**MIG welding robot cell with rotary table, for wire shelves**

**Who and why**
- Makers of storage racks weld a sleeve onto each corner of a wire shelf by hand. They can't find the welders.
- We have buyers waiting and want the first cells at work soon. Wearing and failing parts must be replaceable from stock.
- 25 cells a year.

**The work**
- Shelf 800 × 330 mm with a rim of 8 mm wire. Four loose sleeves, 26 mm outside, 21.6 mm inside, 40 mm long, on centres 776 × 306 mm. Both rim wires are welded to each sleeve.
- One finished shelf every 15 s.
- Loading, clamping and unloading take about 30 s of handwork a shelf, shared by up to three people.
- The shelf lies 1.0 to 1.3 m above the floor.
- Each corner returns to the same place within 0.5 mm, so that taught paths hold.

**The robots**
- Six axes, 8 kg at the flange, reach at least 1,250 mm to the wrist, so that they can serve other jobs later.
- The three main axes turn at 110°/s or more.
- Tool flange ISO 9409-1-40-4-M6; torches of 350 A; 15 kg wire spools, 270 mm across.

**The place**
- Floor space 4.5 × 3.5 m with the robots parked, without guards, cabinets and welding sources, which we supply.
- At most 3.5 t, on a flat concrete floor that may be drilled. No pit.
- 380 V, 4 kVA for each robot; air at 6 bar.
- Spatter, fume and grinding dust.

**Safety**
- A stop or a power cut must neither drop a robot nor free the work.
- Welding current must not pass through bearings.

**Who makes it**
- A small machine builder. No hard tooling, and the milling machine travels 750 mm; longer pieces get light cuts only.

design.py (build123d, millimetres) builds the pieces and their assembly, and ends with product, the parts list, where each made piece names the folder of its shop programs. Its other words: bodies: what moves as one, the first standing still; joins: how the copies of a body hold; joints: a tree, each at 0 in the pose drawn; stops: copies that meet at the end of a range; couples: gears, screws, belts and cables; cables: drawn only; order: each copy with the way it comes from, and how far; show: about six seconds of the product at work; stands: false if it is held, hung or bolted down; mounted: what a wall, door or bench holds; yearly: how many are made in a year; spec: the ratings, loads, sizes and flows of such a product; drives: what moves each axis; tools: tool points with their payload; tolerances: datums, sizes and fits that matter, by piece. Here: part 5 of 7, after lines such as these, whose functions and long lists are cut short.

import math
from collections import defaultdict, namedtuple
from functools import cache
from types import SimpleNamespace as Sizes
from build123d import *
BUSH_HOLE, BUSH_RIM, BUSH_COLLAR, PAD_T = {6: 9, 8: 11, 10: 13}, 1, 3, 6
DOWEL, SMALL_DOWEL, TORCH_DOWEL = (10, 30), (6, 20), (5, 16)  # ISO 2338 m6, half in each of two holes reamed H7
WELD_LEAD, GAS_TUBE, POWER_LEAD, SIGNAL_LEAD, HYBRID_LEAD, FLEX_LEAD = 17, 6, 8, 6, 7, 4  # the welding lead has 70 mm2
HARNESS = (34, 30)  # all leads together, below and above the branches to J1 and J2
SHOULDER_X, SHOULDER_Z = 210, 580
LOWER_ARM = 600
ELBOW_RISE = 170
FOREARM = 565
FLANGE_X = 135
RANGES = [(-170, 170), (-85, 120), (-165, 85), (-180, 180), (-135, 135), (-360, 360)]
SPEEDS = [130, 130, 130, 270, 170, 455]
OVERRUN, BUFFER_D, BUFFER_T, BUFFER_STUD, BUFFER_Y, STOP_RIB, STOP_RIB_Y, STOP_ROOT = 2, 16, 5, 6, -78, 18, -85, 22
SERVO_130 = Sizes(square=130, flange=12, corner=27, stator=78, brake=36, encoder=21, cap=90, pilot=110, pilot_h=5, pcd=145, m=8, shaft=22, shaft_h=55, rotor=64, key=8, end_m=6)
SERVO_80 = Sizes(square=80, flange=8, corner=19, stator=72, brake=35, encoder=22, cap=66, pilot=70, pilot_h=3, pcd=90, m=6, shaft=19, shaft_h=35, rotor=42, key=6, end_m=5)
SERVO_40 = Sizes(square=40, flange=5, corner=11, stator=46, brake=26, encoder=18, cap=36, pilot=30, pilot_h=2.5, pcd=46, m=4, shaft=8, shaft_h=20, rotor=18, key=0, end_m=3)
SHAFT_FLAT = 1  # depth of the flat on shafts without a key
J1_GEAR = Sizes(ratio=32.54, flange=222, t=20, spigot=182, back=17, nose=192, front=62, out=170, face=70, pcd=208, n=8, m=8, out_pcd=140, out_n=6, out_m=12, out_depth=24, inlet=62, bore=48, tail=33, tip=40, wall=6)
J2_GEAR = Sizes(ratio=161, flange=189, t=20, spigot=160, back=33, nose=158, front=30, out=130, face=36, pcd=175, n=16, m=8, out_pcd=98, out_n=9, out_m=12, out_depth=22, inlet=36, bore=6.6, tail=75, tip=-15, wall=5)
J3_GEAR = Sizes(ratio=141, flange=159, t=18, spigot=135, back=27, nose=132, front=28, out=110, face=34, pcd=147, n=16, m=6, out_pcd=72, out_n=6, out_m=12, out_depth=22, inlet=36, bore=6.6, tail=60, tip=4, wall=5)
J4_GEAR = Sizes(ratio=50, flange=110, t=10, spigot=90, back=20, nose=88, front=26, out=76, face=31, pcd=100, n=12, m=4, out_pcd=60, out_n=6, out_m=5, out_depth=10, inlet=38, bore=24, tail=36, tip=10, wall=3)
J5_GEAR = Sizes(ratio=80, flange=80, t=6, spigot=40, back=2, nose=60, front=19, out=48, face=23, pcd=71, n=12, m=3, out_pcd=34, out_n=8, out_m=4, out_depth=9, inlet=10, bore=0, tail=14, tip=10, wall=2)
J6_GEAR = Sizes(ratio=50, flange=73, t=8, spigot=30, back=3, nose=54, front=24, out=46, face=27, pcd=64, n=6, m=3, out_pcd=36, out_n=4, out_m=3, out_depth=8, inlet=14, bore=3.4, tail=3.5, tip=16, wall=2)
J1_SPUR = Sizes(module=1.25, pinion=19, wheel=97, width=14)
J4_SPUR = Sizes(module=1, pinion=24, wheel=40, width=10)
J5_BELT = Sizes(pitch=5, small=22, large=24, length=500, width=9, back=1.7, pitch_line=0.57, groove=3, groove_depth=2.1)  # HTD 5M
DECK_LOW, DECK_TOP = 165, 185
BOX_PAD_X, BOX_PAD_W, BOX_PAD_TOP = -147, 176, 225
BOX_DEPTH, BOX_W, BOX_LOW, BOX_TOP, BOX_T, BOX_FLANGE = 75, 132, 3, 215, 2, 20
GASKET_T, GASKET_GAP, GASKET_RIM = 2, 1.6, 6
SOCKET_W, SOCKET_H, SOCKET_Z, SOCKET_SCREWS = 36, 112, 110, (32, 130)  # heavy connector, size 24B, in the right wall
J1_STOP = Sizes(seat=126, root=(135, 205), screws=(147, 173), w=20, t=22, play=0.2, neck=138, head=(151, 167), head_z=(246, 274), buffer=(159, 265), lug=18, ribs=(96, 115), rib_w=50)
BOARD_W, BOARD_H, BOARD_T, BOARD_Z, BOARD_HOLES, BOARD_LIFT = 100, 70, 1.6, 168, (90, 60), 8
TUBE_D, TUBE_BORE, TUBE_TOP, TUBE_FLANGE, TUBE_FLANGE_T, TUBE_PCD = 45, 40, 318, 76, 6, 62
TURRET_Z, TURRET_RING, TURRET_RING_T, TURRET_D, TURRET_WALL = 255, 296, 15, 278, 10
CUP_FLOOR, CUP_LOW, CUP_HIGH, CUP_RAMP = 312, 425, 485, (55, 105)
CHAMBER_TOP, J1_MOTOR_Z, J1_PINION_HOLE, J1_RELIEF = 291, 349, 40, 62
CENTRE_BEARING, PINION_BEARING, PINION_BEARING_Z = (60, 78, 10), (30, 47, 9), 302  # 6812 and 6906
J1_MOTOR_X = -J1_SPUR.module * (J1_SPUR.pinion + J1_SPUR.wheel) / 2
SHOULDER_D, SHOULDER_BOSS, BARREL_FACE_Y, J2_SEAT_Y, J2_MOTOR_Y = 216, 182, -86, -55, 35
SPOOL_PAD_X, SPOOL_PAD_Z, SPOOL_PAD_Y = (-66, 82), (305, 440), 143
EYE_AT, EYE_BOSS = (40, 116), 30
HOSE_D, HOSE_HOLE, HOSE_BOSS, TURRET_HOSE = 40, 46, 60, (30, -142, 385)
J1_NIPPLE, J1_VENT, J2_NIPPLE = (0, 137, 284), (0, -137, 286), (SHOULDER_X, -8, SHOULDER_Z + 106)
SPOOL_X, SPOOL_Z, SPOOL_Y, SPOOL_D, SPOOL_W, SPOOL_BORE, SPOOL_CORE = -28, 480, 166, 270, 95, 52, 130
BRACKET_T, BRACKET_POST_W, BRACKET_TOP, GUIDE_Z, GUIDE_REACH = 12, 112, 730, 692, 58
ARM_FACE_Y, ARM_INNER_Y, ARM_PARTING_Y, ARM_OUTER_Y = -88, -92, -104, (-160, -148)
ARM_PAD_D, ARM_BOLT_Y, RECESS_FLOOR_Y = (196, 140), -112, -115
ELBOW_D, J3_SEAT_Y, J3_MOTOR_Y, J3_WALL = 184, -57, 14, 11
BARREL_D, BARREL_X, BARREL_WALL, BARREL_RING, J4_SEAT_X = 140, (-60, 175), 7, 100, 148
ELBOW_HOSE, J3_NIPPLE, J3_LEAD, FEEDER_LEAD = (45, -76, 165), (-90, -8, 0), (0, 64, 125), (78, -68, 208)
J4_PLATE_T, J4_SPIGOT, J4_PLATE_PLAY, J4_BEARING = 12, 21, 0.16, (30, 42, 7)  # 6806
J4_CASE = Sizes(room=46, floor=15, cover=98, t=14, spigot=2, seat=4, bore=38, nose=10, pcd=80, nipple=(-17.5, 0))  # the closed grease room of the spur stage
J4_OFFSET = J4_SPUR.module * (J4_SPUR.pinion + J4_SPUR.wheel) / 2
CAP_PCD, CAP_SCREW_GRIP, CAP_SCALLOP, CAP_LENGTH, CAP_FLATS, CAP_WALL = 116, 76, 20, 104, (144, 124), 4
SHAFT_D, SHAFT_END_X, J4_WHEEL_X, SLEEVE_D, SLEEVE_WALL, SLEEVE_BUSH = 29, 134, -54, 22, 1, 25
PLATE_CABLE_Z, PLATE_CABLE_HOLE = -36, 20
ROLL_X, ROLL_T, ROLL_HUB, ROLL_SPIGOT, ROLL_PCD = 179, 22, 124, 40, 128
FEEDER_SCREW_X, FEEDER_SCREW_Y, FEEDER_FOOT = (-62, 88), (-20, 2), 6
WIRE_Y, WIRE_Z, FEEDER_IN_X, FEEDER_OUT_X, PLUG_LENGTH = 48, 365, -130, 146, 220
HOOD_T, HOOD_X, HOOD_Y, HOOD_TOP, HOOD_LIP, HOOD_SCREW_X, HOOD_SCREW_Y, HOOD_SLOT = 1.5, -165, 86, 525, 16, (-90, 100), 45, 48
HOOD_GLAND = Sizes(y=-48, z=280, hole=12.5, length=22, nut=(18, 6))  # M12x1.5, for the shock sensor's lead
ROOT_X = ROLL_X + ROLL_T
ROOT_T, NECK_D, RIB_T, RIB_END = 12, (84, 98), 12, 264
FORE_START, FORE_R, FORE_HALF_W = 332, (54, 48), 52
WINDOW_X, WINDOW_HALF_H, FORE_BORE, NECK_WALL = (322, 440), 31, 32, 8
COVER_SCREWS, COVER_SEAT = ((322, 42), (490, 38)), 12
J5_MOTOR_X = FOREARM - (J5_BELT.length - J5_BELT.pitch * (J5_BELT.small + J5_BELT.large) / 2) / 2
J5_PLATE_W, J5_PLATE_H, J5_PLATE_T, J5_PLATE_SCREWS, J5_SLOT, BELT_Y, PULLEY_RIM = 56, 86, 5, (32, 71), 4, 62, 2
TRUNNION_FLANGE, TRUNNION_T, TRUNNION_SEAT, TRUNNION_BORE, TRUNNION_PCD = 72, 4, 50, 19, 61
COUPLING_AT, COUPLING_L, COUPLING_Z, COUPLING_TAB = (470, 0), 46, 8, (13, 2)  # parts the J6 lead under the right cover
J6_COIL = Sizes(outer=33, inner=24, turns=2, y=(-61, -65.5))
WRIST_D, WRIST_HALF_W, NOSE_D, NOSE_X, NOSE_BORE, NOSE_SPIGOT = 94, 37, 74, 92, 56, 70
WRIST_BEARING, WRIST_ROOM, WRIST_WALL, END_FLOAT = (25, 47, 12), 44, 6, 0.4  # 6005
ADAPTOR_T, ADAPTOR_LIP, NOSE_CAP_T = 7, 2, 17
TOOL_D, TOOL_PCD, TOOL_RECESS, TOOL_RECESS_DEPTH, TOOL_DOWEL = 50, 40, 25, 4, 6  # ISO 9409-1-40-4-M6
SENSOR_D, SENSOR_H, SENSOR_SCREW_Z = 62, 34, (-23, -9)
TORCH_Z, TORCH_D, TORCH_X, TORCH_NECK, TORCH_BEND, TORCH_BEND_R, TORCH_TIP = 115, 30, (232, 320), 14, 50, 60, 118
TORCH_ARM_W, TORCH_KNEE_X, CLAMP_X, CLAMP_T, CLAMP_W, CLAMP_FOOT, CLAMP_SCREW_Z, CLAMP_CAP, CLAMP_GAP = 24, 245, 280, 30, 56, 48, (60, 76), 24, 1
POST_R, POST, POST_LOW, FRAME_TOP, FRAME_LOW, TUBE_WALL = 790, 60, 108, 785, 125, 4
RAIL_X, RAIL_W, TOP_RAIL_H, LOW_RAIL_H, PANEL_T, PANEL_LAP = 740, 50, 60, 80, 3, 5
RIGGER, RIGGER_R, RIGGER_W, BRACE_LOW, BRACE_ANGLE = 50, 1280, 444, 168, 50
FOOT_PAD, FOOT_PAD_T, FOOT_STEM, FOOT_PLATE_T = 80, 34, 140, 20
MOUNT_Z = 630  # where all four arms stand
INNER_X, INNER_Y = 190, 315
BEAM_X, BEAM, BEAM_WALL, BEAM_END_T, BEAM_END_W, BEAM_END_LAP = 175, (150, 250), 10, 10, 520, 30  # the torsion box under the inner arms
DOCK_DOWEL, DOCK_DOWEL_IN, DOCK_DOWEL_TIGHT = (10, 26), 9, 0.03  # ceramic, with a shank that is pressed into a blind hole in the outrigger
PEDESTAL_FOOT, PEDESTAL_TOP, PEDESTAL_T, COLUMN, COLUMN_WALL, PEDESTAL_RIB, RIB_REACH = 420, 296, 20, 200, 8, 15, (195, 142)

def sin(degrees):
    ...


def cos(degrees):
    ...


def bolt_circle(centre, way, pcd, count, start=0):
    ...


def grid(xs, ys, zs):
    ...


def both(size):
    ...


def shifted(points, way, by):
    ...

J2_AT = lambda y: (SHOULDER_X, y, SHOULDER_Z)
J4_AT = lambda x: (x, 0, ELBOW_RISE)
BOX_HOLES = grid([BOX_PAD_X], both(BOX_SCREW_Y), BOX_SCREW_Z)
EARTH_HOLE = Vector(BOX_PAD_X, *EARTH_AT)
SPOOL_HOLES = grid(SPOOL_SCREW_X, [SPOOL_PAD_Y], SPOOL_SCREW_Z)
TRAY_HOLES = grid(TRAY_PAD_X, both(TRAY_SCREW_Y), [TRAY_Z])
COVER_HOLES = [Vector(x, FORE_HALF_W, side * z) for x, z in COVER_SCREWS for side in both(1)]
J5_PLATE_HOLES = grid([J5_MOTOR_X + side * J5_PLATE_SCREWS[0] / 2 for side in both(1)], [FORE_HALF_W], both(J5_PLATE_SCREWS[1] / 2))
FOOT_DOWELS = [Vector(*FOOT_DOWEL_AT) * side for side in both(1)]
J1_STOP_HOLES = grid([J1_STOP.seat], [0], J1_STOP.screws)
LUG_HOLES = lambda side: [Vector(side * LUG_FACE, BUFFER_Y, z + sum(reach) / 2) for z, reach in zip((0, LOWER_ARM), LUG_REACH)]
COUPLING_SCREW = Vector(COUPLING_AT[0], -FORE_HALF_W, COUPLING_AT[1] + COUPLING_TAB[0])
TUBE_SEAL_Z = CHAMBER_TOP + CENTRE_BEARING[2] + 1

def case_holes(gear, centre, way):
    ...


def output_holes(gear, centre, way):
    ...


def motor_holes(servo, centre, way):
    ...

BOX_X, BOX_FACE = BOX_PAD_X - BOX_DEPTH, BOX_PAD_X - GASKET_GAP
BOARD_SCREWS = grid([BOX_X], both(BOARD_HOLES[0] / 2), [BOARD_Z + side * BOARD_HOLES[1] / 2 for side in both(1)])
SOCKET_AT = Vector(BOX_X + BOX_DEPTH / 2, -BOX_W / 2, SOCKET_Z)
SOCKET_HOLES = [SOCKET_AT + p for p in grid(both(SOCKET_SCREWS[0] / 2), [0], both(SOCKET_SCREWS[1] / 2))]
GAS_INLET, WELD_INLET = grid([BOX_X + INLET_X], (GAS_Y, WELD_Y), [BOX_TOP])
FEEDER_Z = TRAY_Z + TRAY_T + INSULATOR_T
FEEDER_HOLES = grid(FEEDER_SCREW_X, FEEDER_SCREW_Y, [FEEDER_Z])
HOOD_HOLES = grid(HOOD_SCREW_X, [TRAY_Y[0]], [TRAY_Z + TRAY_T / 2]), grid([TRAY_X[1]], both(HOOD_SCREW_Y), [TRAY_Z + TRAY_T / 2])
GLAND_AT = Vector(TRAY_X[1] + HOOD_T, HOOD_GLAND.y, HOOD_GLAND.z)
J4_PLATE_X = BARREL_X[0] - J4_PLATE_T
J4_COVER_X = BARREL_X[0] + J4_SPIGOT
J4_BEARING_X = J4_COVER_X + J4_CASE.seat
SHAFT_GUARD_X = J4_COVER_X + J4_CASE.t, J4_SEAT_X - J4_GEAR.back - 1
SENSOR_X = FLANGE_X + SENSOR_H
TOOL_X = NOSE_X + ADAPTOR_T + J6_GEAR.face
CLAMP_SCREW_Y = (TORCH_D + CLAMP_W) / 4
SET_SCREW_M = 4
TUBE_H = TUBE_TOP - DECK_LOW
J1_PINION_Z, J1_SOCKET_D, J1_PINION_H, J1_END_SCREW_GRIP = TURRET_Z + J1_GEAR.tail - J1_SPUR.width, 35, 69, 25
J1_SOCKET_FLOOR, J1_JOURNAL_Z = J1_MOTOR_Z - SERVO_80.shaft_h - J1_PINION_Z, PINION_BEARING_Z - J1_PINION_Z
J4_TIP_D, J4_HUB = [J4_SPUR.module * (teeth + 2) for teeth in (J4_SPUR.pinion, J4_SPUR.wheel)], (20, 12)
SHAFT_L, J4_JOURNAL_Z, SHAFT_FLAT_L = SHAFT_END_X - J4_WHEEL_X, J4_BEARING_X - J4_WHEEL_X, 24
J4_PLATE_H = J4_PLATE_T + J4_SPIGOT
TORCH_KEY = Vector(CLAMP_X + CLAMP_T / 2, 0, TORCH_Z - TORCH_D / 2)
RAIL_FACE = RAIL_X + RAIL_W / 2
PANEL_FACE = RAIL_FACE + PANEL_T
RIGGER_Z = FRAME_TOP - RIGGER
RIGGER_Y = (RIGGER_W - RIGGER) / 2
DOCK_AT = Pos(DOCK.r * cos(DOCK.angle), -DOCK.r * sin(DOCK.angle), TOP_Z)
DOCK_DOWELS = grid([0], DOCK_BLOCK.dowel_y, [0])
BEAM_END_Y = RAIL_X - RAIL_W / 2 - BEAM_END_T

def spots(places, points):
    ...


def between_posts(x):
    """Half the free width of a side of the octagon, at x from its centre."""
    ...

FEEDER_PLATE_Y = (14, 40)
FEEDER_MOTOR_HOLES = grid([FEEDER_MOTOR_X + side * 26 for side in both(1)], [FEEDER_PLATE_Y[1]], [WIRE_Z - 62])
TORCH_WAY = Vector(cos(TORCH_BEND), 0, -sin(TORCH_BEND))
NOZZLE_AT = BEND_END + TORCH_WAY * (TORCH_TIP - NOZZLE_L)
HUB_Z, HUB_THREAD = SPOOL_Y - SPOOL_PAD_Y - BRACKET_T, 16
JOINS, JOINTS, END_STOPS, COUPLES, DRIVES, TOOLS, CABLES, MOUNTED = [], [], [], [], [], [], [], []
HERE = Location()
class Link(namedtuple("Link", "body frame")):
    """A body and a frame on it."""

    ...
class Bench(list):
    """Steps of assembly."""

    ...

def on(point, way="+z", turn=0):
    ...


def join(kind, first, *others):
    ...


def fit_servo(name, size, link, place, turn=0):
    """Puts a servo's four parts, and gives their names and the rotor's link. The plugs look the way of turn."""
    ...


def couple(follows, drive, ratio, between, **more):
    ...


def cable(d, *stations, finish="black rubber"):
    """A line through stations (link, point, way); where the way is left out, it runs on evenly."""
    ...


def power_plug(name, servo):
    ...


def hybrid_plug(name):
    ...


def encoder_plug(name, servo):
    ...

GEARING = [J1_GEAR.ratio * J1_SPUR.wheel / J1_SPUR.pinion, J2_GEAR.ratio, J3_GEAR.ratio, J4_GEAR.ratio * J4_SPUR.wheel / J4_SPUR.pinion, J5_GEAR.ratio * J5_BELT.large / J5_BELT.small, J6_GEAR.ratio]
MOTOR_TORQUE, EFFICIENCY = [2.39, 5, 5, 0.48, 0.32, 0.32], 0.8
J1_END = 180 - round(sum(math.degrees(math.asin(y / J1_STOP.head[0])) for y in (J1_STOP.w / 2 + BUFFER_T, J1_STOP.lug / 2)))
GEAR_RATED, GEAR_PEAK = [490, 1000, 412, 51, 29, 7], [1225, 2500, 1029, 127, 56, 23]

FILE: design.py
def build_arm(tag, mount, pose, loops):
    """One arm with its welding gear. Gives its steps, and its base.

    Screws are class 12.9, tightened to torque with thread locker, but the feeder's four on their insulating bushes only to 4 Nm;
    faces that hold grease or keep out dust take liquid sealant
    """
    base = Link("frame", mount)
    turret = base.at(Rot(Z=pose[0]), tag + " turret")
    lower = turret.at(Pos(J2_AT(0)) * Rot(Y=pose[1]), tag + " lower arm")
    elbow = lower.at(Pos(Z=LOWER_ARM) * Rot(Y=pose[2]), tag + " elbow")
    fore = elbow.at(Pos(Z=ELBOW_RISE) * Rot(X=pose[3]), tag + " forearm")
    wrist = fore.at(Pos(X=FOREARM) * Rot(Y=pose[4]), tag + " wrist")
    tool = wrist.at(Rot(X=pose[5]), tag + " flange")
    axes = [(base, turret, (0, 0, TURRET_Z), "+z"), (turret, lower, J2_AT(ARM_FACE_Y), "+y"), (lower, elbow, (0, ARM_FACE_Y, LOWER_ARM), "+y"), (elbow, fore, J4_AT(ROLL_X), "+x"), (fore, wrist, (FOREARM, 0, 0), "+y"), (wrist, tool, (TOOL_X, 0, 0), "+x")]
    j = [f"{tag} J{k}" for k in range(1, 7)]
    for name, (parent, child, point, way), (low, high), angle in zip(j, axes, RANGES, pose):
        parent.joint(name, child, point, way, range=[low - angle, high - angle])
    arm, motors = Bench(), []

    # base and connector box
    arm.fit(base.put("Base"))
    arm.fit(base.put("Cable tube", Pos(Z=DECK_LOW)), base, "-z", DECK_LOW + TUBE_H)
    arm.screws(base, 5, 16, bolt_circle((0, 0, DECK_LOW - TUBE_FLANGE_T), "-z", TUBE_PCD, 3), "-z")
    arm.fit(base.put("Earth lug", on(EARTH_HOLE, "-x", -90)), base, "-x", 10)
    arm.screws(base, 5, 10, shifted([EARTH_HOLE], "-x", 1), "-x")
    box = Bench()
    shell = box.fit(base.put("Connector box"))
    join("weld", shell, box.fit(base.put("Box lid"), base, "+z", 10), box.fit(base.put("Box floor"), base, "-z", 10))
    join("press", shell, *box.fit([base.put("Standoff", on(p, "+x")) for p in BOARD_SCREWS], base, "-x", 12))
    box.fit(base.put("Battery board", on((BOX_X + BOARD_LIFT, 0, BOARD_Z), "+x")), base, "+x", BOX_DEPTH)
    box.screws(base, 3, 6, shifted(BOARD_SCREWS, "+x", BOARD_LIFT + BOARD_T), "+x")
    box.fit(base.put("Base socket", on(SOCKET_AT, "-y")), base, "-y", 20)
    box.screws(base, 4, 10, shifted(SOCKET_HOLES, "-y", 4), "-y")
    box.extend({"put": [base.put("Socket nut", on(p, "+y"))], "path": [base.way((0, 8, 0)), base.way((BOX_DEPTH, 0, 0))]} for p in shifted(SOCKET_HOLES, "+y", BOX_T))
    for piece, point, nut_h in (("Gas inlet", GAS_INLET, 4), ("Weld inlet", WELD_INLET, 8)):
        box.fit(base.put(piece, on(point)), base, "+z", 30)
        box.append({"put": [base.put(piece + " nut", on(point) * Pos(Z=-BOX_T - nut_h))], "path": [base.way((0, 0, -nut_h / 2 - 1)), base.way((0, 0, -20)), base.way((BOX_DEPTH, 0, 0))]})
    arm.fit(base.put("Box gasket"), base, "-x", 30)
    arm.group(tag + " box", box, base, "-x", 30)
    arm.screws(base, 5, 12, shifted(BOX_HOLES, "-x", GASKET_GAP + BOX_T), "-x")

    # J1
    waist, place = Bench(), on((0, 0, TURRET_Z), "-z")
    casting = waist.fit(turret.put("Turret"))
    join("press", casting, waist.fit(turret.put("Tube seal", Pos(Z=TUBE_SEAL_Z)), turret, "-z", 70))
    reducer, centre = Bench(), turret.at(place * Rot(Z=180), tag + " J1 centre gear")
    unit = reducer.fit([turret.put("J1 reducer", place), base.put("J1 reducer output", place), centre.put("J1 reducer input")])
    turret.joint(centre.body, centre, (0, 0, TURRET_Z), "+z")
    # the bearing is pressed on by its inner ring, while the centre gear stands on an anvil that passes the carrier's bore
    rings = reducer.fit([turret.put("Centre bearing", Pos(Z=CHAMBER_TOP)), turret.at(HERE, centre.body).put("Centre bearing inner", Pos(Z=CHAMBER_TOP))], turret, "+z", 20)
    join("press", unit[2], rings[1])
    waist.group(tag + " J1 reducer", reducer, turret, "-z", 60)
    waist.screws(turret, 8, 35, case_holes(J1_GEAR, (0, 0, TURRET_Z - J1_GEAR.t), "-z"), "-z")
    arm.group(tag + " waist", waist, base, "+z", 150)
    arm.screws(base, 12, 40, output_holes(J1_GEAR, (0, 0, DECK_LOW), "-z"), "-z", "Washer screw")
    stop, (x, z) = Bench(), J1_STOP.buffer
    stop.fit(base.put("J1 stop"))
    for side, way in ((1, "+y"), (-1, "-y")):
        END_STOPS.append({"joint": j[0], "at": -side * J1_END - pose[0], "between": [stop.fit(base.put("Buffer", on((x, side * J1_STOP.w / 2, z), way)), base, way, 12), casting]})
    arm.group(tag + " J1 stop", stop, base, "+x", 30)
    arm.screws(base, 10, 40, shifted(J1_STOP_HOLES, "+x", J1_STOP.t), "+x")
    drive, motor_at = Bench(), (J1_MOTOR_X, 0, J1_MOTOR_Z)
    servo, rotor = fit_servo(j[0], "Servo 750", turret, on(motor_at, "-z", 180), 180)
    drive.fit(servo)
    spindle = turret.at(Pos(J1_MOTOR_X, 0, J1_PINION_Z) * Rot(Z=180), rotor.body)
    stub = Bench()
    pinion = stub.fit(spindle.put("J1 pinion"))
    rings = stub.fit([turret.put("Pinion bearing", Pos(J1_MOTOR_X, 0, PINION_BEARING_Z)), spindle.put("Pinion bearing inner", Pos(Z=J1_JOURNAL_Z))], turret, "-z", 45)
    join("press", pinion, rings[1])
    drive.group(tag + " J1 pinion", stub, turret, "-z", 40)
    drive.screws(spindle, 5, 35, [(0, 0, J1_SOCKET_FLOOR - J1_END_SCREW_GRIP)], "-z", travel=60)
    arm.group(tag + " J1 drive", drive, turret, "+z", 220)
    arm.screws(turret, 6, 20, shifted(motor_holes(SERVO_80, motor_at, "+z"), "+z", SERVO_80.flange), "+z")
    couple(centre.body, j[0], J1_GEAR.ratio, [unit[2], unit[1]], unit=True)
    couple(rotor.body, centre.body, J1_SPUR.wheel / J1_SPUR.pinion, [pinion, unit[2]])
    motors.append(servo)

    def cycloidal(bench, k, gear, housing, output, at, seat_y, motor_y, case_screw, plugs):
        """A reducer from the right and its motor from the left, as at J2 and J3."""
        servo, rotor = fit_servo(j[k], "Servo 1500", housing, on(at(motor_y), "-y"), plugs)
        place = on(at(seat_y), "-y")
        unit = [housing.put(f"J{k + 1} reducer", place), output.put(f"J{k + 1} reducer output", on((0, seat_y, LOWER_ARM * (k - 1)), "-y")), housing.at(place, rotor.body).put(f"J{k + 1} reducer input")]
        bench.fit(unit, housing, "-y", 110)
        bench.screws(housing, gear.m, case_screw, case_holes(gear, at(seat_y - gear.t), "-y"), "-y")
        bench.fit(servo, housing, "+y", 70)
        bench.screws(housing, 8, 25, motor_holes(SERVO_130, at(motor_y + SERVO_130.flange), "+y"), "+y")
        bench.screws(housing.at(HERE, rotor.body), 6, 35, [at(seat_y - gear.tip)], "-y")
        couple(rotor.body, j[k], gear.ratio * (1 if k == 2 else -1), [unit[2], unit[1]], unit=True)
        motors.append(servo)

    # J2 and the lower arm
    cycloidal(arm, 1, J2_GEAR, turret, lower, J2_AT, J2_SEAT_Y, J2_MOTOR_Y, 35, 270)
    shank = Bench()
    shank.fit(lower.put("Lower arm"))
    buffers = [shank.fit([lower.put("Buffer", on(p, way)) for p in LUG_HOLES(side)], lower, way, 12) for side, way in ((-1, "-x"), (1, "+x"))]
    arm.group(tag + " shank", shank, lower, "-y", 40)
    arm.screws(lower, 12, 40, output_holes(J2_GEAR, (0, ARM_BOLT_Y, 0), "-y"), "-y", "Washer screw")
    arm.fit(lower.put("Hub plug", on((0, ARM_BOLT_Y, 0), "-y")), lower, "-y", 60)
    arm.fit(turret.put("Vent screw", on(J1_VENT, "-y")), turret, "-y", 15)
    join("press", casting, arm.fit(turret.put("Hose gland", on(TURRET_HOSE, "-y")), turret, "-y", 15))
    arm.fit(turret.put("Grease nipple", on(J1_NIPPLE, "+y")), turret, "+y", 12)
    arm.fit(turret.put("Grease nipple", on(J2_NIPPLE)), turret, "+z", 12)
    arm.fit(turret.put("Lifting eye", on((*EYE_AT, CUP_HIGH))), turret, "+z", 25)

    # elbow with J3 and J4
    head = Bench()
    housing = head.fit(elbow.put("Elbow"))
    cycloidal(head, 2, J3_GEAR, elbow, lower, lambda y: (0, y, 0), J3_SEAT_Y, J3_MOTOR_Y, 30, 90)
    for k, stopped in ((1, casting), (2, housing)):
        for side, limit, pair in zip(both(1), RANGES[k], buffers):
            END_STOPS.append({"joint": j[k], "at": limit + side * OVERRUN - pose[k], "between": [pair[k - 1], stopped]})
    wave = elbow.at(Pos(Z=ELBOW_RISE), tag + " J4 shaft")
    elbow.joint(wave.body, wave, J4_AT(J4_SEAT_X), "+x")
    place = on((J4_SEAT_X, 0, 0), "+x")
    unit = head.fit([elbow.put("J4 reducer", on(J4_AT(J4_SEAT_X), "+x")), fore.put("J4 reducer output", place), wave.put("J4 reducer input", place)], elbow, "+x", 70)
    head.screws(elbow, 4, 20, case_holes(J4_GEAR, J4_AT(J4_SEAT_X + J4_GEAR.t), "+x"), "+x")
    drive, motor_at, half_tooth = Bench(), (J4_PLATE_X, 0, ELBOW_RISE + J4_OFFSET), 180 / J4_SPUR.pinion
    back = elbow.at(on(J4_AT(J4_PLATE_X), "+x"))
    plate = drive.fit(back.put("J4 motor plate"))
    join("press", plate, drive.fit(back.put("Sleeve bush"), elbow, "-x", 20))
    drive.fit(back.put("Grease nipple", on(J4_CASE.nipple, "-z")), elbow, "-x", 12)
    motor = Bench()
    servo, rotor = fit_servo(j[3], "Servo 150", elbow, on(motor_at, "+x", half_tooth), -half_tooth)
    motor.fit(servo)
    spindle = rotor.at(Pos(Z=J4_WHEEL_X - 1 - J4_HUB[1] - J4_PLATE_X))
    pinion = motor.fit(spindle.put("J4 pinion"), elbow, "+x", 20)
    motor.screws(spindle, SET_SCREW_M, 6, [(SERVO_40.shaft / 2 - SHAFT_FLAT + 6, 0, J4_HUB[1] / 2)], "+x", "Set screw")
    drive.group(tag + " J4 motor", motor, elbow, "-x", 35)
    drive.screws(elbow, 4, 10, shifted(motor_holes(SERVO_40, motor_at, "+x"), "-x", SERVO_40.flange), "-x")
    roll = Bench()
    cover = roll.fit(elbow.put("J4 gear cover", on(J4_AT(J4_COVER_X), "+x")))
    rings = roll.fit([elbow.put("J4 bearing", on(J4_AT(J4_BEARING_X), "+x")), wave.put("J4 bearing inner", on((J4_BEARING_X, 0, 0), "+x"))], elbow, "-x", 16)
    join("snap", cover, roll.fit(elbow.put("Bore snap ring", on(J4_AT(J4_BEARING_X), "-x")), elbow, "-x", 10))
    shaft = roll.fit(wave.put("J4 shaft", on((J4_WHEEL_X, 0, 0), "+x")), elbow, "-x", SHAFT_L)
    join("snap", shaft, roll.fit(wave.put("Shaft snap ring", on((J4_BEARING_X + J4_BEARING[2], 0, 0), "+x")), elbow, "+x", SHAFT_L))
    join("press", cover, rings[0])
    join("press", shaft, rings[1])
    drive.group(tag + " J4 gear", roll, elbow, "+x", 25)
    drive.screws(back, 4, 25, bolt_circle((0, 0, J4_PLATE_H + J4_CASE.t), "+z", J4_CASE.pcd, 4, 45), "+z")
    join("glue", cover, drive.fit(elbow.put("Shaft guard", on(J4_AT(SHAFT_GUARD_X[0]), "+x")), elbow, "+x", SHAFT_L))
    head.group(tag + " J4 drive", drive, elbow, "-x", 220)
    head.screws(elbow, 4, 16, bolt_circle(J4_AT(BARREL_X[0] - 7.5), "-x", CAP_PCD, 2), "-x")
    couple(wave.body, j[3], -J4_GEAR.ratio, [unit[2], unit[1]], unit=True)
    couple(rotor.body, wave.body, -J4_SPUR.wheel / J4_SPUR.pinion, [pinion, shaft])
    motors.append(servo)
    hub, place = Bench(), on((ROLL_X, 0, 0), "+x")
    flange = hub.fit(fore.put("Roll flange", place))
    join("glue", flange, hub.fit(fore.put("Cable sleeve", on((J4_PLATE_X, 0, 0), "+x")), fore, "-x", 30))
    join("press", flange, hub.fit(fore.put("Roll seal", place), fore, "-x", 300))
    head.group(tag + " roll flange", hub, elbow, "+x", 280)
    head.screws(fore, 5, 25, output_holes(J4_GEAR, (ROLL_X + 16, 0, 0), "+x"), "+x")
    join("press", housing, head.fit(elbow.put("Hose gland", on(ELBOW_HOSE, "-y")), elbow, "-y", 15))
    for point, way in ((J3_LEAD, "+y"), (FEEDER_LEAD, "-y")):
        join("press", housing, head.fit(elbow.put("Lead grommet", on(point, way)), elbow, way, 15))
    head.fit(elbow.put("Grease nipple", on(J3_NIPPLE, "-x")), elbow, "-x", 12)
    head.fit(elbow.put("Rear cap", on(J4_AT(J4_PLATE_X), "-x")), elbow, "-x", CAP_LENGTH)
    head.screws(elbow, 6, 100, bolt_circle(J4_AT(J4_PLATE_X - CAP_SCREW_GRIP), "-x", CAP_PCD, 4, 45), "-x")
    arm.group(tag + " elbow", head, elbow, "+y", 40)
    arm.screws(lower, 12, 40, output_holes(J3_GEAR, (0, ARM_BOLT_Y, LOWER_ARM), "-y"), "-y", "Washer screw")
    arm.fit(lower.put("Hub plug", on((0, ARM_BOLT_Y, LOWER_ARM), "-y")), lower, "-y", 60)

    # forearm with J5, wrist with J6
    hand = Bench()
    hand.fit(fore.put("Forearm"))
    housing = hand.fit(wrist.put("Wrist"), fore, "+x", 110)
    wave, place = fore.at(Pos(X=FOREARM), tag + " J5 shaft"), on((0, FORE_HALF_W + J5_GEAR.t, 0), "-y")
    fore.joint(wave.body, wave, (FOREARM, FORE_HALF_W, 0), "+y")
    unit = hand.fit([fore.put("J5 reducer", Pos(X=FOREARM) * place), wrist.put("J5 reducer output", place), wave.put("J5 reducer input", place)], fore, "+y", 25)
    hand.screws(fore, 3, 12, case_holes(J5_GEAR, (FOREARM, FORE_HALF_W + J5_GEAR.t, 0), "+y"), "+y")
    hand.screws(wrist, 4, 14, output_holes(J5_GEAR, (0, WRIST_HALF_W - 2 - WRIST_WALL, 0), "-y"), "-y", travel=100)
    place = on((0, -WRIST_HALF_W, 0), "+y")
    rings = hand.fit([wrist.put("Wrist bearing", place), fore.put("Wrist bearing inner", Pos(X=FOREARM) * place)], fore, "-y", 30)
    join("press", housing, rings[0])
    place = on((FOREARM, -FORE_HALF_W, 0), "+y")
    join("press", rings[1], trunnion := hand.fit(fore.put("Trunnion", place), fore, "-y", 35))
    join("press", trunnion, hand.fit(fore.put("Lead guide", place), fore, "-y", 35))
    hand.screws(fore, 4, 12, bolt_circle((FOREARM, -FORE_HALF_W - TRUNNION_T, 0), "-y", TRUNNION_PCD, 4, 45), "-y", "Button screw")
    drive, motor_at = Bench(), (J5_MOTOR_X, FORE_HALF_W, 0)
    drive.fit(fore.put("J5 motor plate", on(motor_at, "+y")))
    servo, rotor = fit_servo(j[4], "Servo 100", fore, on(motor_at, "+y"), 180)
    drive.fit(servo, fore, "-y", 25)
    drive.screws(fore, 4, 10, spots([on(motor_at, "+y")], motor_holes(SERVO_40, (0, 0, -SERVO_40.flange), "+z")), "-y")
    spindle = rotor.at(Pos(Z=BELT_Y - FORE_HALF_W))
    small = drive.fit(spindle.put("Motor pulley"), fore, "+y", 15)
    drive.screws(spindle, SET_SCREW_M, 10, [(SERVO_40.shaft / 2 - SHAFT_FLAT + 10, 0, J5_BELT.width / 2)], "+x", "Set screw")
    hand.group(tag + " J5 drive", drive, fore, "+y", 100)
    hand.screws(fore, 4, 12, shifted(J5_PLATE_HOLES, "+y", J5_PLATE_T), "+y")
    spindle = wave.at(on((0, BELT_Y + J5_BELT.width, 0), "-y"))
    large = hand.fit(spindle.put("Wrist pulley"), fore, "+y", 15)
    hand.screws(spindle, SET_SCREW_M, 10, [(J5_GEAR.inlet / 2 - SHAFT_FLAT + 10, 0, J5_BELT.width / 2)], "+x", "Set screw")
    hand.append({"put": [belt := fore.put("Belt")], "in_place": "wound"})  # an endless toothed belt, laid on with the motor slid forward; its teeth aren't drawn
    couple(wave.body, j[4], -J5_GEAR.ratio, [unit[2], unit[1]], unit=True)
    COUPLES.append({"follows": rotor.body, "drive": wave.body, "between": [small, large], "belt": belt})
    motors.append(servo)
    drive, motor_at = Bench(), (NOSE_X, 0, 0)
    drive.fit(wrist.put("J6 adaptor", on(motor_at, "+x")))
    servo, rotor = fit_servo(j[5], "Servo 100", wrist, on(motor_at, "+x"), 180)
    drive.fit(servo, wrist, "-x", 25)
    drive.screws(wrist, 4, 10, shifted(motor_holes(SERVO_40, motor_at, "+x"), "-x", SERVO_40.flange), "-x")
    place = on((NOSE_X + ADAPTOR_T, 0, 0), "+x")
    unit = drive.fit([wrist.put("J6 reducer", place), tool.put("J6 reducer output", place), wrist.at(place, rotor.body).put("J6 reducer input")], wrist, "+x", 25)
    drive.screws(wrist.at(place, rotor.body), 3, 10, [(0, 0, J6_GEAR.tip)], "+z")
    hand.group(tag + " J6 drive", drive, wrist, "+x", 100)
    cap_x = NOSE_X + ADAPTOR_T + J6_GEAR.t
    hand.fit(wrist.put("Nose cap", on((cap_x, 0, 0), "+x")), wrist, "+x", 25)
    hand.screws(wrist, 3, 35, case_holes(J6_GEAR, (cap_x + NOSE_CAP_T - 4, 0, 0), "+x"), "+x")
    face = hand.fit(tool.put("Tool flange", on((TOOL_X, 0, 0), "+x")), tool, "+x", 10)
    hand.screws(tool, 3, 12, output_holes(J6_GEAR, (TOOL_X + 5.5, 0, 0), "+x"), "+x")
    couple(rotor.body, j[5], -J6_GEAR.ratio, [unit[2], unit[1]], unit=True)
    motors.append(servo)
    hand.fit(fore.put("Lead coupling"), fore, "-y", 10)
    hand.screws(fore, 4, 8, shifted([COUPLING_SCREW], "-y", COUPLING_TAB[1]), "-y")
    arm.group(tag + " hand", hand, fore, "+x", 30)
    arm.screws(fore, 6, 25, bolt_circle((ROOT_X + ROOT_T, 0, 0), "+x", ROLL_PCD, 8, 22.5), "+x", aside=lambda p: [(0, p.Y, p.Z)])
    for side, way in ((1, "+y"), (-1, "-y")):
        arm.fit(fore.put("Fork cover", on((0, side * FORE_HALF_W, 0), way)), fore, way, 30)
        arm.screws(fore, 4, 20, [(p.X, side * (FORE_HALF_W + COVER_SEAT), p.Z) for p in COVER_HOLES], way)

    # feeder
    arm.fit(elbow.put("Feeder tray"), elbow, "+z", 20)
    arm.screws(elbow, 6, 14, shifted(TRAY_HOLES, "+z", 3.5), "+z")
    arm.fit(elbow.put("Insulator"), elbow, "+z", 20)
    feeder = Bench()
    feeder.fit(elbow.put("Feeder"))
    feeder.fit(elbow.put("Feeder motor"), elbow, "-y", 70)
    feeder.screws(elbow, 6, 35, FEEDER_MOTOR_HOLES, "+y")
    arm.group(tag + " feeder", feeder, elbow, "+z", 20)
    arm.fit([elbow.put("Feeder bush", Pos(p)) for p in shifted(FEEDER_HOLES, "+z", FEEDER_FOOT)], elbow, "+z", 35)
    arm.screws(elbow, 6, 35, shifted(FEEDER_HOLES, "+z", FEEDER_FOOT + BUSH_COLLAR), "+z", "Washer screw")
    hood = Bench()
    hood.fit(elbow.put("Feeder hood"))
    hood.fit(elbow.put("Lead gland", on(GLAND_AT, "+x")), elbow, "+x", 12)
    hood.fit(elbow.put("Gland nut", on(GLAND_AT - (HOOD_T, 0, 0), "-x")), elbow, "-x", 12)
    arm.group(tag + " hood", hood, elbow, "-y", 180)
    arm.screws(elbow, 4, 8, shifted(HOOD_HOLES[0], "-y", HOOD_T), "-y")
    arm.screws(elbow, 4, 8, shifted(HOOD_HOLES[1], "+x", HOOD_T), "+x")
    arm.fit(elbow.put("Torch plug", on((FEEDER_OUT_X, WIRE_Y, WIRE_Z), "+x")), elbow, "+x", 20)

    # spool
    outside = SPOOL_PAD_Y + BRACKET_T
    arm.fit(turret.put("Spool bracket", on((0, outside, 0), "-y")), turret, "+y", 20)
    arm.screws(turret, 8, 20, shifted(SPOOL_HOLES, "+y", BRACKET_T), "+y")
    arm.fit(turret.put("Wire guide", on((SPOOL_X, outside, GUIDE_Z), "+y")), turret, "+y", 15)
    axle = turret.at(on((SPOOL_X, outside, SPOOL_Z), "+y"))
    spool = axle.at(HERE, tag + " spool")
    brake = arm.fit([axle.put("Spool axle"), spool.put("Spool hub")], turret, "+y", 15)
    arm.fit([spool.put(part, Pos(Z=HUB_Z)) for part in ("Spool", "Wire coil")], turret, "+y", 130)
    arm.fit(spool.put("Spool nut", Pos(Z=HUB_Z + SPOOL_W)), turret, "+y", 25)
    axle.joint(spool.body, spool, (0, 0, HUB_Z), "+z", holds_by=brake)

    # torch
    arm.fit(tool.put("Shock sensor", on((FLANGE_X, 0, 0), "+x")), tool, "+x", 10)
    arm.screws(tool, 6, 20, bolt_circle((FLANGE_X + 12, 0, 0), "+x", TOOL_PCD, 4, 45), "+x")
    arm.fit(tool.put("Torch arm"), tool, "+x", 10)
    arm.screws(tool, 6, 25, grid([SENSOR_X + 12], [0], SENSOR_SCREW_Z), "+x")
    clamp = arm.fit(tool.put("Torch clamp"), tool, "+x", 10)
    arm.screws(tool, 6, 35, grid([CLAMP_X + 23], [0], CLAMP_SCREW_Z), "+x")
    arm.dowels(tool, TORCH_DOWEL, [TORCH_KEY], "+z", clamp)
    nozzle = Plane(NOZZLE_AT, (0, 1, 0), TORCH_WAY).location
    torch = arm.fit([tool.put("Torch body"), tool.put("Torch nut"), tool.put("Torch neck"), tool.put("Torch nozzle", nozzle)], tool, "+z", 30)
    join("clamp", torch[0], clamp, arm.fit(tool.put("Clamp cap"), tool, "+z", 25))
    arm.screws(tool, 5, 25, grid([CLAMP_X + CLAMP_T / 2], both(CLAMP_SCREW_Y), [TORCH_Z + CLAMP_GAP / 2 + 14]), "+z")

    for k, servo in enumerate(motors):
        torque = MOTOR_TORQUE[k] * GEARING[k] * EFFICIENCY
        DRIVES.append({"joint": j[k], "by": [servo[0], servo[3]], "rated": round(min(torque, GEAR_RATED[k])), "peak": round(min(3 * torque, GEAR_PEAK[k])), "speed": SPEEDS[k], "brake": True})
    TOOLS.append({"on": face, "at": tool.point((FLANGE_X, 0, 0)), "payload_kg": 8})
    wire_arm(j, loops, base, turret, lower, elbow, fore, wrist, tool)
    return arm, base

def wire_arm(j, loops, base, turret, lower, elbow, fore, wrist, tool):
    hose_x, _, hose_z = TURRET_HOSE
    # what comes in at the box joins the harness, which twists up through J1 and climbs the lower arm
    trunk_z = DECK_LOW - 3 * HARNESS[0]
    trunk = lambda y, z: (base, (-3 * HARNESS[0], y, trunk_z + z), "+x")
    for k, (y, z) in enumerate(((-6, -10), (-11, 0), (6, -10), (-6, 10))):
        cable(11, (base, SOCKET_AT + (-6, 14, 14 * k - 45), "+y"), (base, (BOX_PAD_X, y - 2, trunk_z + z + 4 + 4 * k)), trunk(y, z))
    cable(3, (base, (BOX_X + BOARD_LIFT + 8, 0, BOARD_Z - 28), "-z"), (base, SOCKET_AT + (-8, 14, 15), "-y"))
    cable(4, (base, EARTH_HOLE + (-3.5, 0, 20), "+z"), (base, (SOCKET_AT.X, 10, SOCKET_Z + 4)), (base, SOCKET_AT + (-8, 14, 25), "-y"), finish="#7fa820 plastic")
    cable(GAS_TUBE, (base, GAS_INLET - (0, 0, 8), "-z"), (base, (GAS_INLET.X + 4, 20, trunk_z + 50)), trunk(12, 0), finish="#9db4e0 plastic")
    cable(WELD_LEAD, (base, WELD_INLET - (0, 0, 25), "-z"), (base, (WELD_INLET.X, -4, trunk_z + 75), (0, 0.15, -1)), trunk(4, 6), finish="#b02020 rubber")
    cable(HARNESS[0], trunk(0, 0), (base, (0, 0, DECK_LOW), "+z"), (base, (0, 0, TUBE_TOP - 30), "+z"))
    cable(HARNESS[1], (base, (0, 0, TUBE_TOP - 30), "+z"), (turret, (hose_x - 6, -95, hose_z), (0.2, -1, 0)), (turret, (hose_x, -135, hose_z), "-y"))
    inside = (lower, (0, -128, 140), (0, 0.05, 1)), (lower, (0, -122, 500), (0, -0.2, 1))
    cable(HOSE_D, (turret, (hose_x, -135, hose_z), "-y"), (turret, (hose_x, -148, hose_z), "-y"), (turret, (125, -232, 440), (0.75, -0.05, 0.65)), (lower, (0, -182, 0), (0.05, 0.5, 1)), inside[0], finish="black plastic")
    cable(HARNESS[1], inside[0], (lower, (0, -119, 420), "+z"), inside[1])
    fork, barrel = (18, -180, 85), (elbow, (ELBOW_HOSE[0], -62, ELBOW_HOSE[2]), "+y")
    cable(HOSE_D, inside[1], (lower, (0, -163, LOWER_ARM - 10), (0, -0.45, 1)), (elbow, fork, (0.35, 0.15, 1)), (elbow, (ELBOW_HOSE[0], -86, ELBOW_HOSE[2]), "+y"), barrel, finish="black plastic")
    # J1, J2 and J3: a lead for power and brake, and one for the encoder
    cup = (turret, (2, 4, TUBE_TOP), "+z")
    for d, plug, side in ((POWER_LEAD, power_plug, -1), (SIGNAL_LEAD, encoder_plug, 1)):
        end = plug(j[0], SERVO_80)
        cable(d, cup, (turret, (10, 4, J1_MOTOR_Z - end[1][2] - 35), "+z"), end)
        cable(d, cup, (turret, (45, 50 + 8 * side, 432)), (turret, (125, 95 + 8 * side, 462)), (turret, (SHOULDER_X - 15, 138 + 17 * side, 472 + 8 * side)), plug(j[1], SERVO_130))
        x, y, z = Vector(J3_LEAD) + (0, 0, 4 * side)
        cable(d, barrel, (elbow, (x + 20, -18, z + 10)), (elbow, (x, y - 36, z), "+y"), (elbow, (x, y + 4, z), "+y"), plug(j[2], SERVO_130))
    # J4, J5 and J6: one hybrid lead each, past the shaft's guard and the gear case; the wrist's two run on through the sleeve
    low, back = ELBOW_RISE + PLATE_CABLE_Z, J4_PLATE_X - 50
    through_plate = lambda y, z: [barrel, (elbow, (18, y - 24, low + z + 8)), (elbow, (SHAFT_GUARD_X[0], y, low + z), "-x"), (elbow, (J4_PLATE_X, y, low + z), "-x")]
    through_sleeve = lambda y: [*through_plate(y, -2.5), (elbow, (back, y, ELBOW_RISE - 48), "-x"), (elbow, (back - 24, y, ELBOW_RISE - 24), "+z"), (elbow, (back, y, ELBOW_RISE), "+x"), (elbow, (J4_PLATE_X, y, ELBOW_RISE), "+x"), (fore, (ROOT_X + 40, y, 0), "+x")]
    cable(HYBRID_LEAD, *through_plate(0, 4.5), (elbow, (back + 5, 24, low + 8)), (elbow, (back - 36, 40, ELBOW_RISE + 4)), hybrid_plug(j[3]))
    cable(HYBRID_LEAD, *through_sleeve(-4), (fore, (WINDOW_X[0], -18, 0)), hybrid_plug(j[4]))
    (x, z), y = COUPLING_AT, -FORE_HALF_W - COUPLING_Z
    cable(HYBRID_LEAD, *through_sleeve(4), (fore, (WINDOW_X[0], -2, 14)), (fore, (J5_MOTOR_X - 10, -30, 26)), (fore, (J5_MOTOR_X + 35, y + 3, 12)), (fore, (x - COUPLING_L / 2, y, z), "+x"))
    (motor, plug, way), sweep = hybrid_plug(j[5]), 360 * J6_COIL.turns
    for level, side in zip(J6_COIL.y, (1, -1)):
        spiral = [(a, J6_COIL.outer + (J6_COIL.inner - J6_COIL.outer) * a / sweep) for a in range(0, sweep + 1, 60)]
        coil = [(fore, (FOREARM + r * sin(a), level, r * cos(a)), (cos(a), 0, -sin(a))) for a, r in spiral]
        aside = side * (FLEX_LEAD + 0.5) / 2
        dive = (fore, Vector(FOREARM + 9, -52.5, -2.5) + Vector(0.4, 0.9, 0.3) * aside, (-1.8, 1.3, -1)), (fore, Vector(FOREARM - 1.5, -33, -3.5) + Vector(0.9, 0, 0.45) * aside, "+y")
        cable(FLEX_LEAD, (fore, (x + COUPLING_L / 2, y + aside, z), "+x"), *coil, *dive, (motor, Vector(plug) - (0, aside, 0), way))
    # the feeder's supply: gas and the 24 V cores turn back out of the barrel; the welding lead leaves the hose outside, and never enters it
    (x, y, z), (first, meeting, *rest), pale = FEEDER_LEAD, loops.supply, "#9db4e0 plastic"
    sleeve, meeting = (elbow, (x, y + 20, z), "-y"), (elbow, meeting, Vector(rest[0]) - Vector(meeting))
    for d, side in ((GAS_TUBE, -1), (HYBRID_LEAD, 1)):
        cable(d, barrel, (elbow, (x - 16 + 3 * side, -27, z - 16 - 3 * side)), sleeve)
    cable(GAS_TUBE + HYBRID_LEAD + 2, sleeve, (elbow, (x, y - 4, z), "-y"), (elbow, first), meeting, finish=pale)
    cable(WELD_LEAD + 2, (elbow, fork, (-0.5, 0.35, 0.8)), meeting, finish=pale)
    cable(WELD_LEAD + HYBRID_LEAD + 2, meeting, *[(elbow, p) for p in rest], (elbow, (FEEDER_IN_X, 23, FEEDER_Z + 32), "+x"), (elbow, (-70, 27, FEEDER_Z + 32), "+x"), finish=pale)
    # welding wire, its conduit, the torch cable, and the shock sensor's lead, which leaves the torch cable again at its plug
    wire_y, upper = SPOOL_PAD_Y + BRACKET_T + GUIDE_REACH, Link(elbow.body, turret.frame)
    cable(1, (turret, (SPOOL_X + 98, wire_y, SPOOL_Z + 76), (-0.6, 0, 0.8)), (turret, (SPOOL_X, wire_y, GUIDE_Z - 10), (-0.6, 0, 0.8)), finish="copper")
    cable(8, (turret, (SPOOL_X, wire_y, GUIDE_Z + 10), (-0.6, 0, 0.8)), *[(turret if k < 2 else upper, p) for k, p in enumerate(loops.conduit)], (elbow, (FEEDER_IN_X, WIRE_Y, WIRE_Z), "+x"), finish="#2448c8 plastic")
    cable(20, (elbow, (FEEDER_OUT_X + PLUG_LENGTH, WIRE_Y, WIRE_Z), "+x"), *[(fore, p) for p in loops.torch], (tool, (TORCH_X[0], 0, TORCH_Z), "+x"))
    cable(4, (tool, (FLANGE_X + 18, 0, SENSOR_D / 2), "+z"), (tool, (SENSOR_X + 8, 0, TORCH_Z - 35)), (tool, (TORCH_X[0], 0, TORCH_Z - 10), "+x"))
    gland = [(elbow, GLAND_AT + (x, 0, 0), "-x") for x in (2 * HOOD_GLAND.length, -10)]
    cable(SIGNAL_LEAD, (elbow, (FEEDER_OUT_X + 45, WIRE_Y, WIRE_Z - 21), "-z"), (elbow, (235, WIRE_Y - 5, 290)), (elbow, (270, 0, 278), "-y"), *gland, (elbow, (75, FEEDER_PLATE_Y[0], 300), "+y"))


def weld_pedestal(link):
    steps = Bench()
    foot = steps.fit(link.put("Pedestal foot"))
    column = steps.fit(link.put("Column", Pos(Z=PEDESTAL_T) * Rot(Y=-90)), link, "+z", 20)
    top = steps.fit(link.put("Pedestal top", Pos(Z=MOUNT_Z - PEDESTAL_T)), link, "+z", 20)
    join("weld", column, foot, top)
    for angle in range(0, 360, 90):
        side = link.at(Rot(Z=angle))
        join("weld", steps.fit(side.put("Pedestal rib", on((0, PEDESTAL_RIB / 2, PEDESTAL_T), "-y")), side, "+x", 120), column, foot, top)
    steps.dowels(link, DOWEL, shifted(FOOT_DOWELS, "+z", MOUNT_Z), "+z", top)
    MOUNTED.append(foot)
    return steps


def weld_base(frame):
    """MIG welded, then painted."""
    steps, sides, posts, low, high = Bench(), [frame.at(Rot(Z=45 * k)) for k in range(8)], [], [], []
    for k, side in enumerate(sides):
        corner = side.at(Rot(Z=-22.5) * Pos(X=POST_R))
        posts.append(corner.put("Post", Pos(Z=POST_LOW) * Rot(Y=-90)))
    steps.fit(posts[0])
    for k, side in enumerate(sides):
        rail = lambda piece, z: side.put(piece, Pos(RAIL_X, -between_posts(RAIL_X), z) * Rot(Z=90))
        low.append(rail("Low rail", FRAME_LOW + LOW_RAIL_H / 2))
        high.append(rail("Top rail", FRAME_TOP - TOP_RAIL_H / 2))
        steps.fit([low[k], high[k]], side, "+x", 80)
        if k < 7:
            steps.fit(posts[k + 1], side.at(Rot(Z=22.5)), "+x", 80)
        for post in (posts[k], posts[(k + 1) % 8]):
            join("weld", post, low[k], high[k])
    plates = steps.fit([side.put("Foot plate", Rot(Z=-22.5) * Pos(POST_R, 0, POST_LOW - FOOT_PLATE_T)) for side in sides], frame, "-z", 20)
    for post, plate in zip(posts, plates):
        join("weld", post, plate)
    deck = Bench()
    beam = deck.fit(frame.put("Deck beam", Pos(BEAM_X, -BEAM_END_Y, MOUNT_Z - PEDESTAL_T - BEAM[1] / 2) * Rot(Z=90)))
    for k, y, way in ((2, BEAM_END_Y + BEAM_END_T, "+y"), (6, -BEAM_END_Y, "-y")):
        join("weld", deck.fit(frame.put("Beam end", on((0, y, 0), "-y")), frame, way, 20), beam, low[k], high[k])
    for y in both(INNER_Y):
        join("weld", beam, top := deck.fit(frame.put("Pedestal top", Pos(INNER_X, y, MOUNT_Z - PEDESTAL_T)), frame, "+z", 150))
        deck.dowels(frame, DOWEL, spots([Pos(INNER_X, y, MOUNT_Z)], FOOT_DOWELS), "+z", top)
    steps.group("deck", deck, frame, "+z", 620)
    join("weld", top := steps.fit(frame.put("Top plate"), frame, "+z", 20), *high)
    for k, side in enumerate(sides):
        join("weld", panel := steps.fit(side.put("Base panel", on((RAIL_FACE, 0, 0), "+x")), side, "+x", 20), low[k], high[k])
        if k % 2 == 0:
            arms = steps.fit([side.put("Outrigger arm", Pos(RAIL_FACE, y, RIGGER_Z + RIGGER / 2)) for y in both(RIGGER_Y)], side, "+x", 20)
            bar = steps.fit(side.put("Outrigger bar", Pos(RIGGER_R - RIGGER / 2, -RIGGER_W / 2, RIGGER_Z + RIGGER / 2) * Rot(Z=90)), side, "+x", 20)
            braces = steps.fit([side.put("Brace", on((PANEL_FACE, y, BRACE_LOW), "-y", BRACE_ANGLE)) for y in both(RIGGER_Y)], side, "+x", 100)
            for arm, brace in zip(arms, braces):
                join("weld", arm, high[k], bar)
                join("weld", brace, panel, bar)
            join("weld", plate := steps.fit(side.put("Outrigger plate"), side, "+z", 20), *arms, bar)
            if k == 2:
                join("press", plate, *steps.fit([side.put("Ceramic dowel", DOCK_AT * Pos(p) * Pos(Z=-DOCK_DOWEL_IN)) for p in DOCK_DOWELS], side, "+z", DOCK_DOWEL[1]))
    feet = [side.at(Rot(Z=-22.5) * Pos(X=POST_R)) for side in sides]
    for k, foot in enumerate(feet):
        leg = Bench()
        MOUNTED.append(leg.fit(foot.put("Levelling foot")))
        leg.fit(foot.put("Lock nut", Pos(Z=POST_LOW - FOOT_PLATE_T - 10)), foot, "+z", 70)
        steps.group(f"foot {k + 1}", leg, foot, "-z", 60)
    return steps
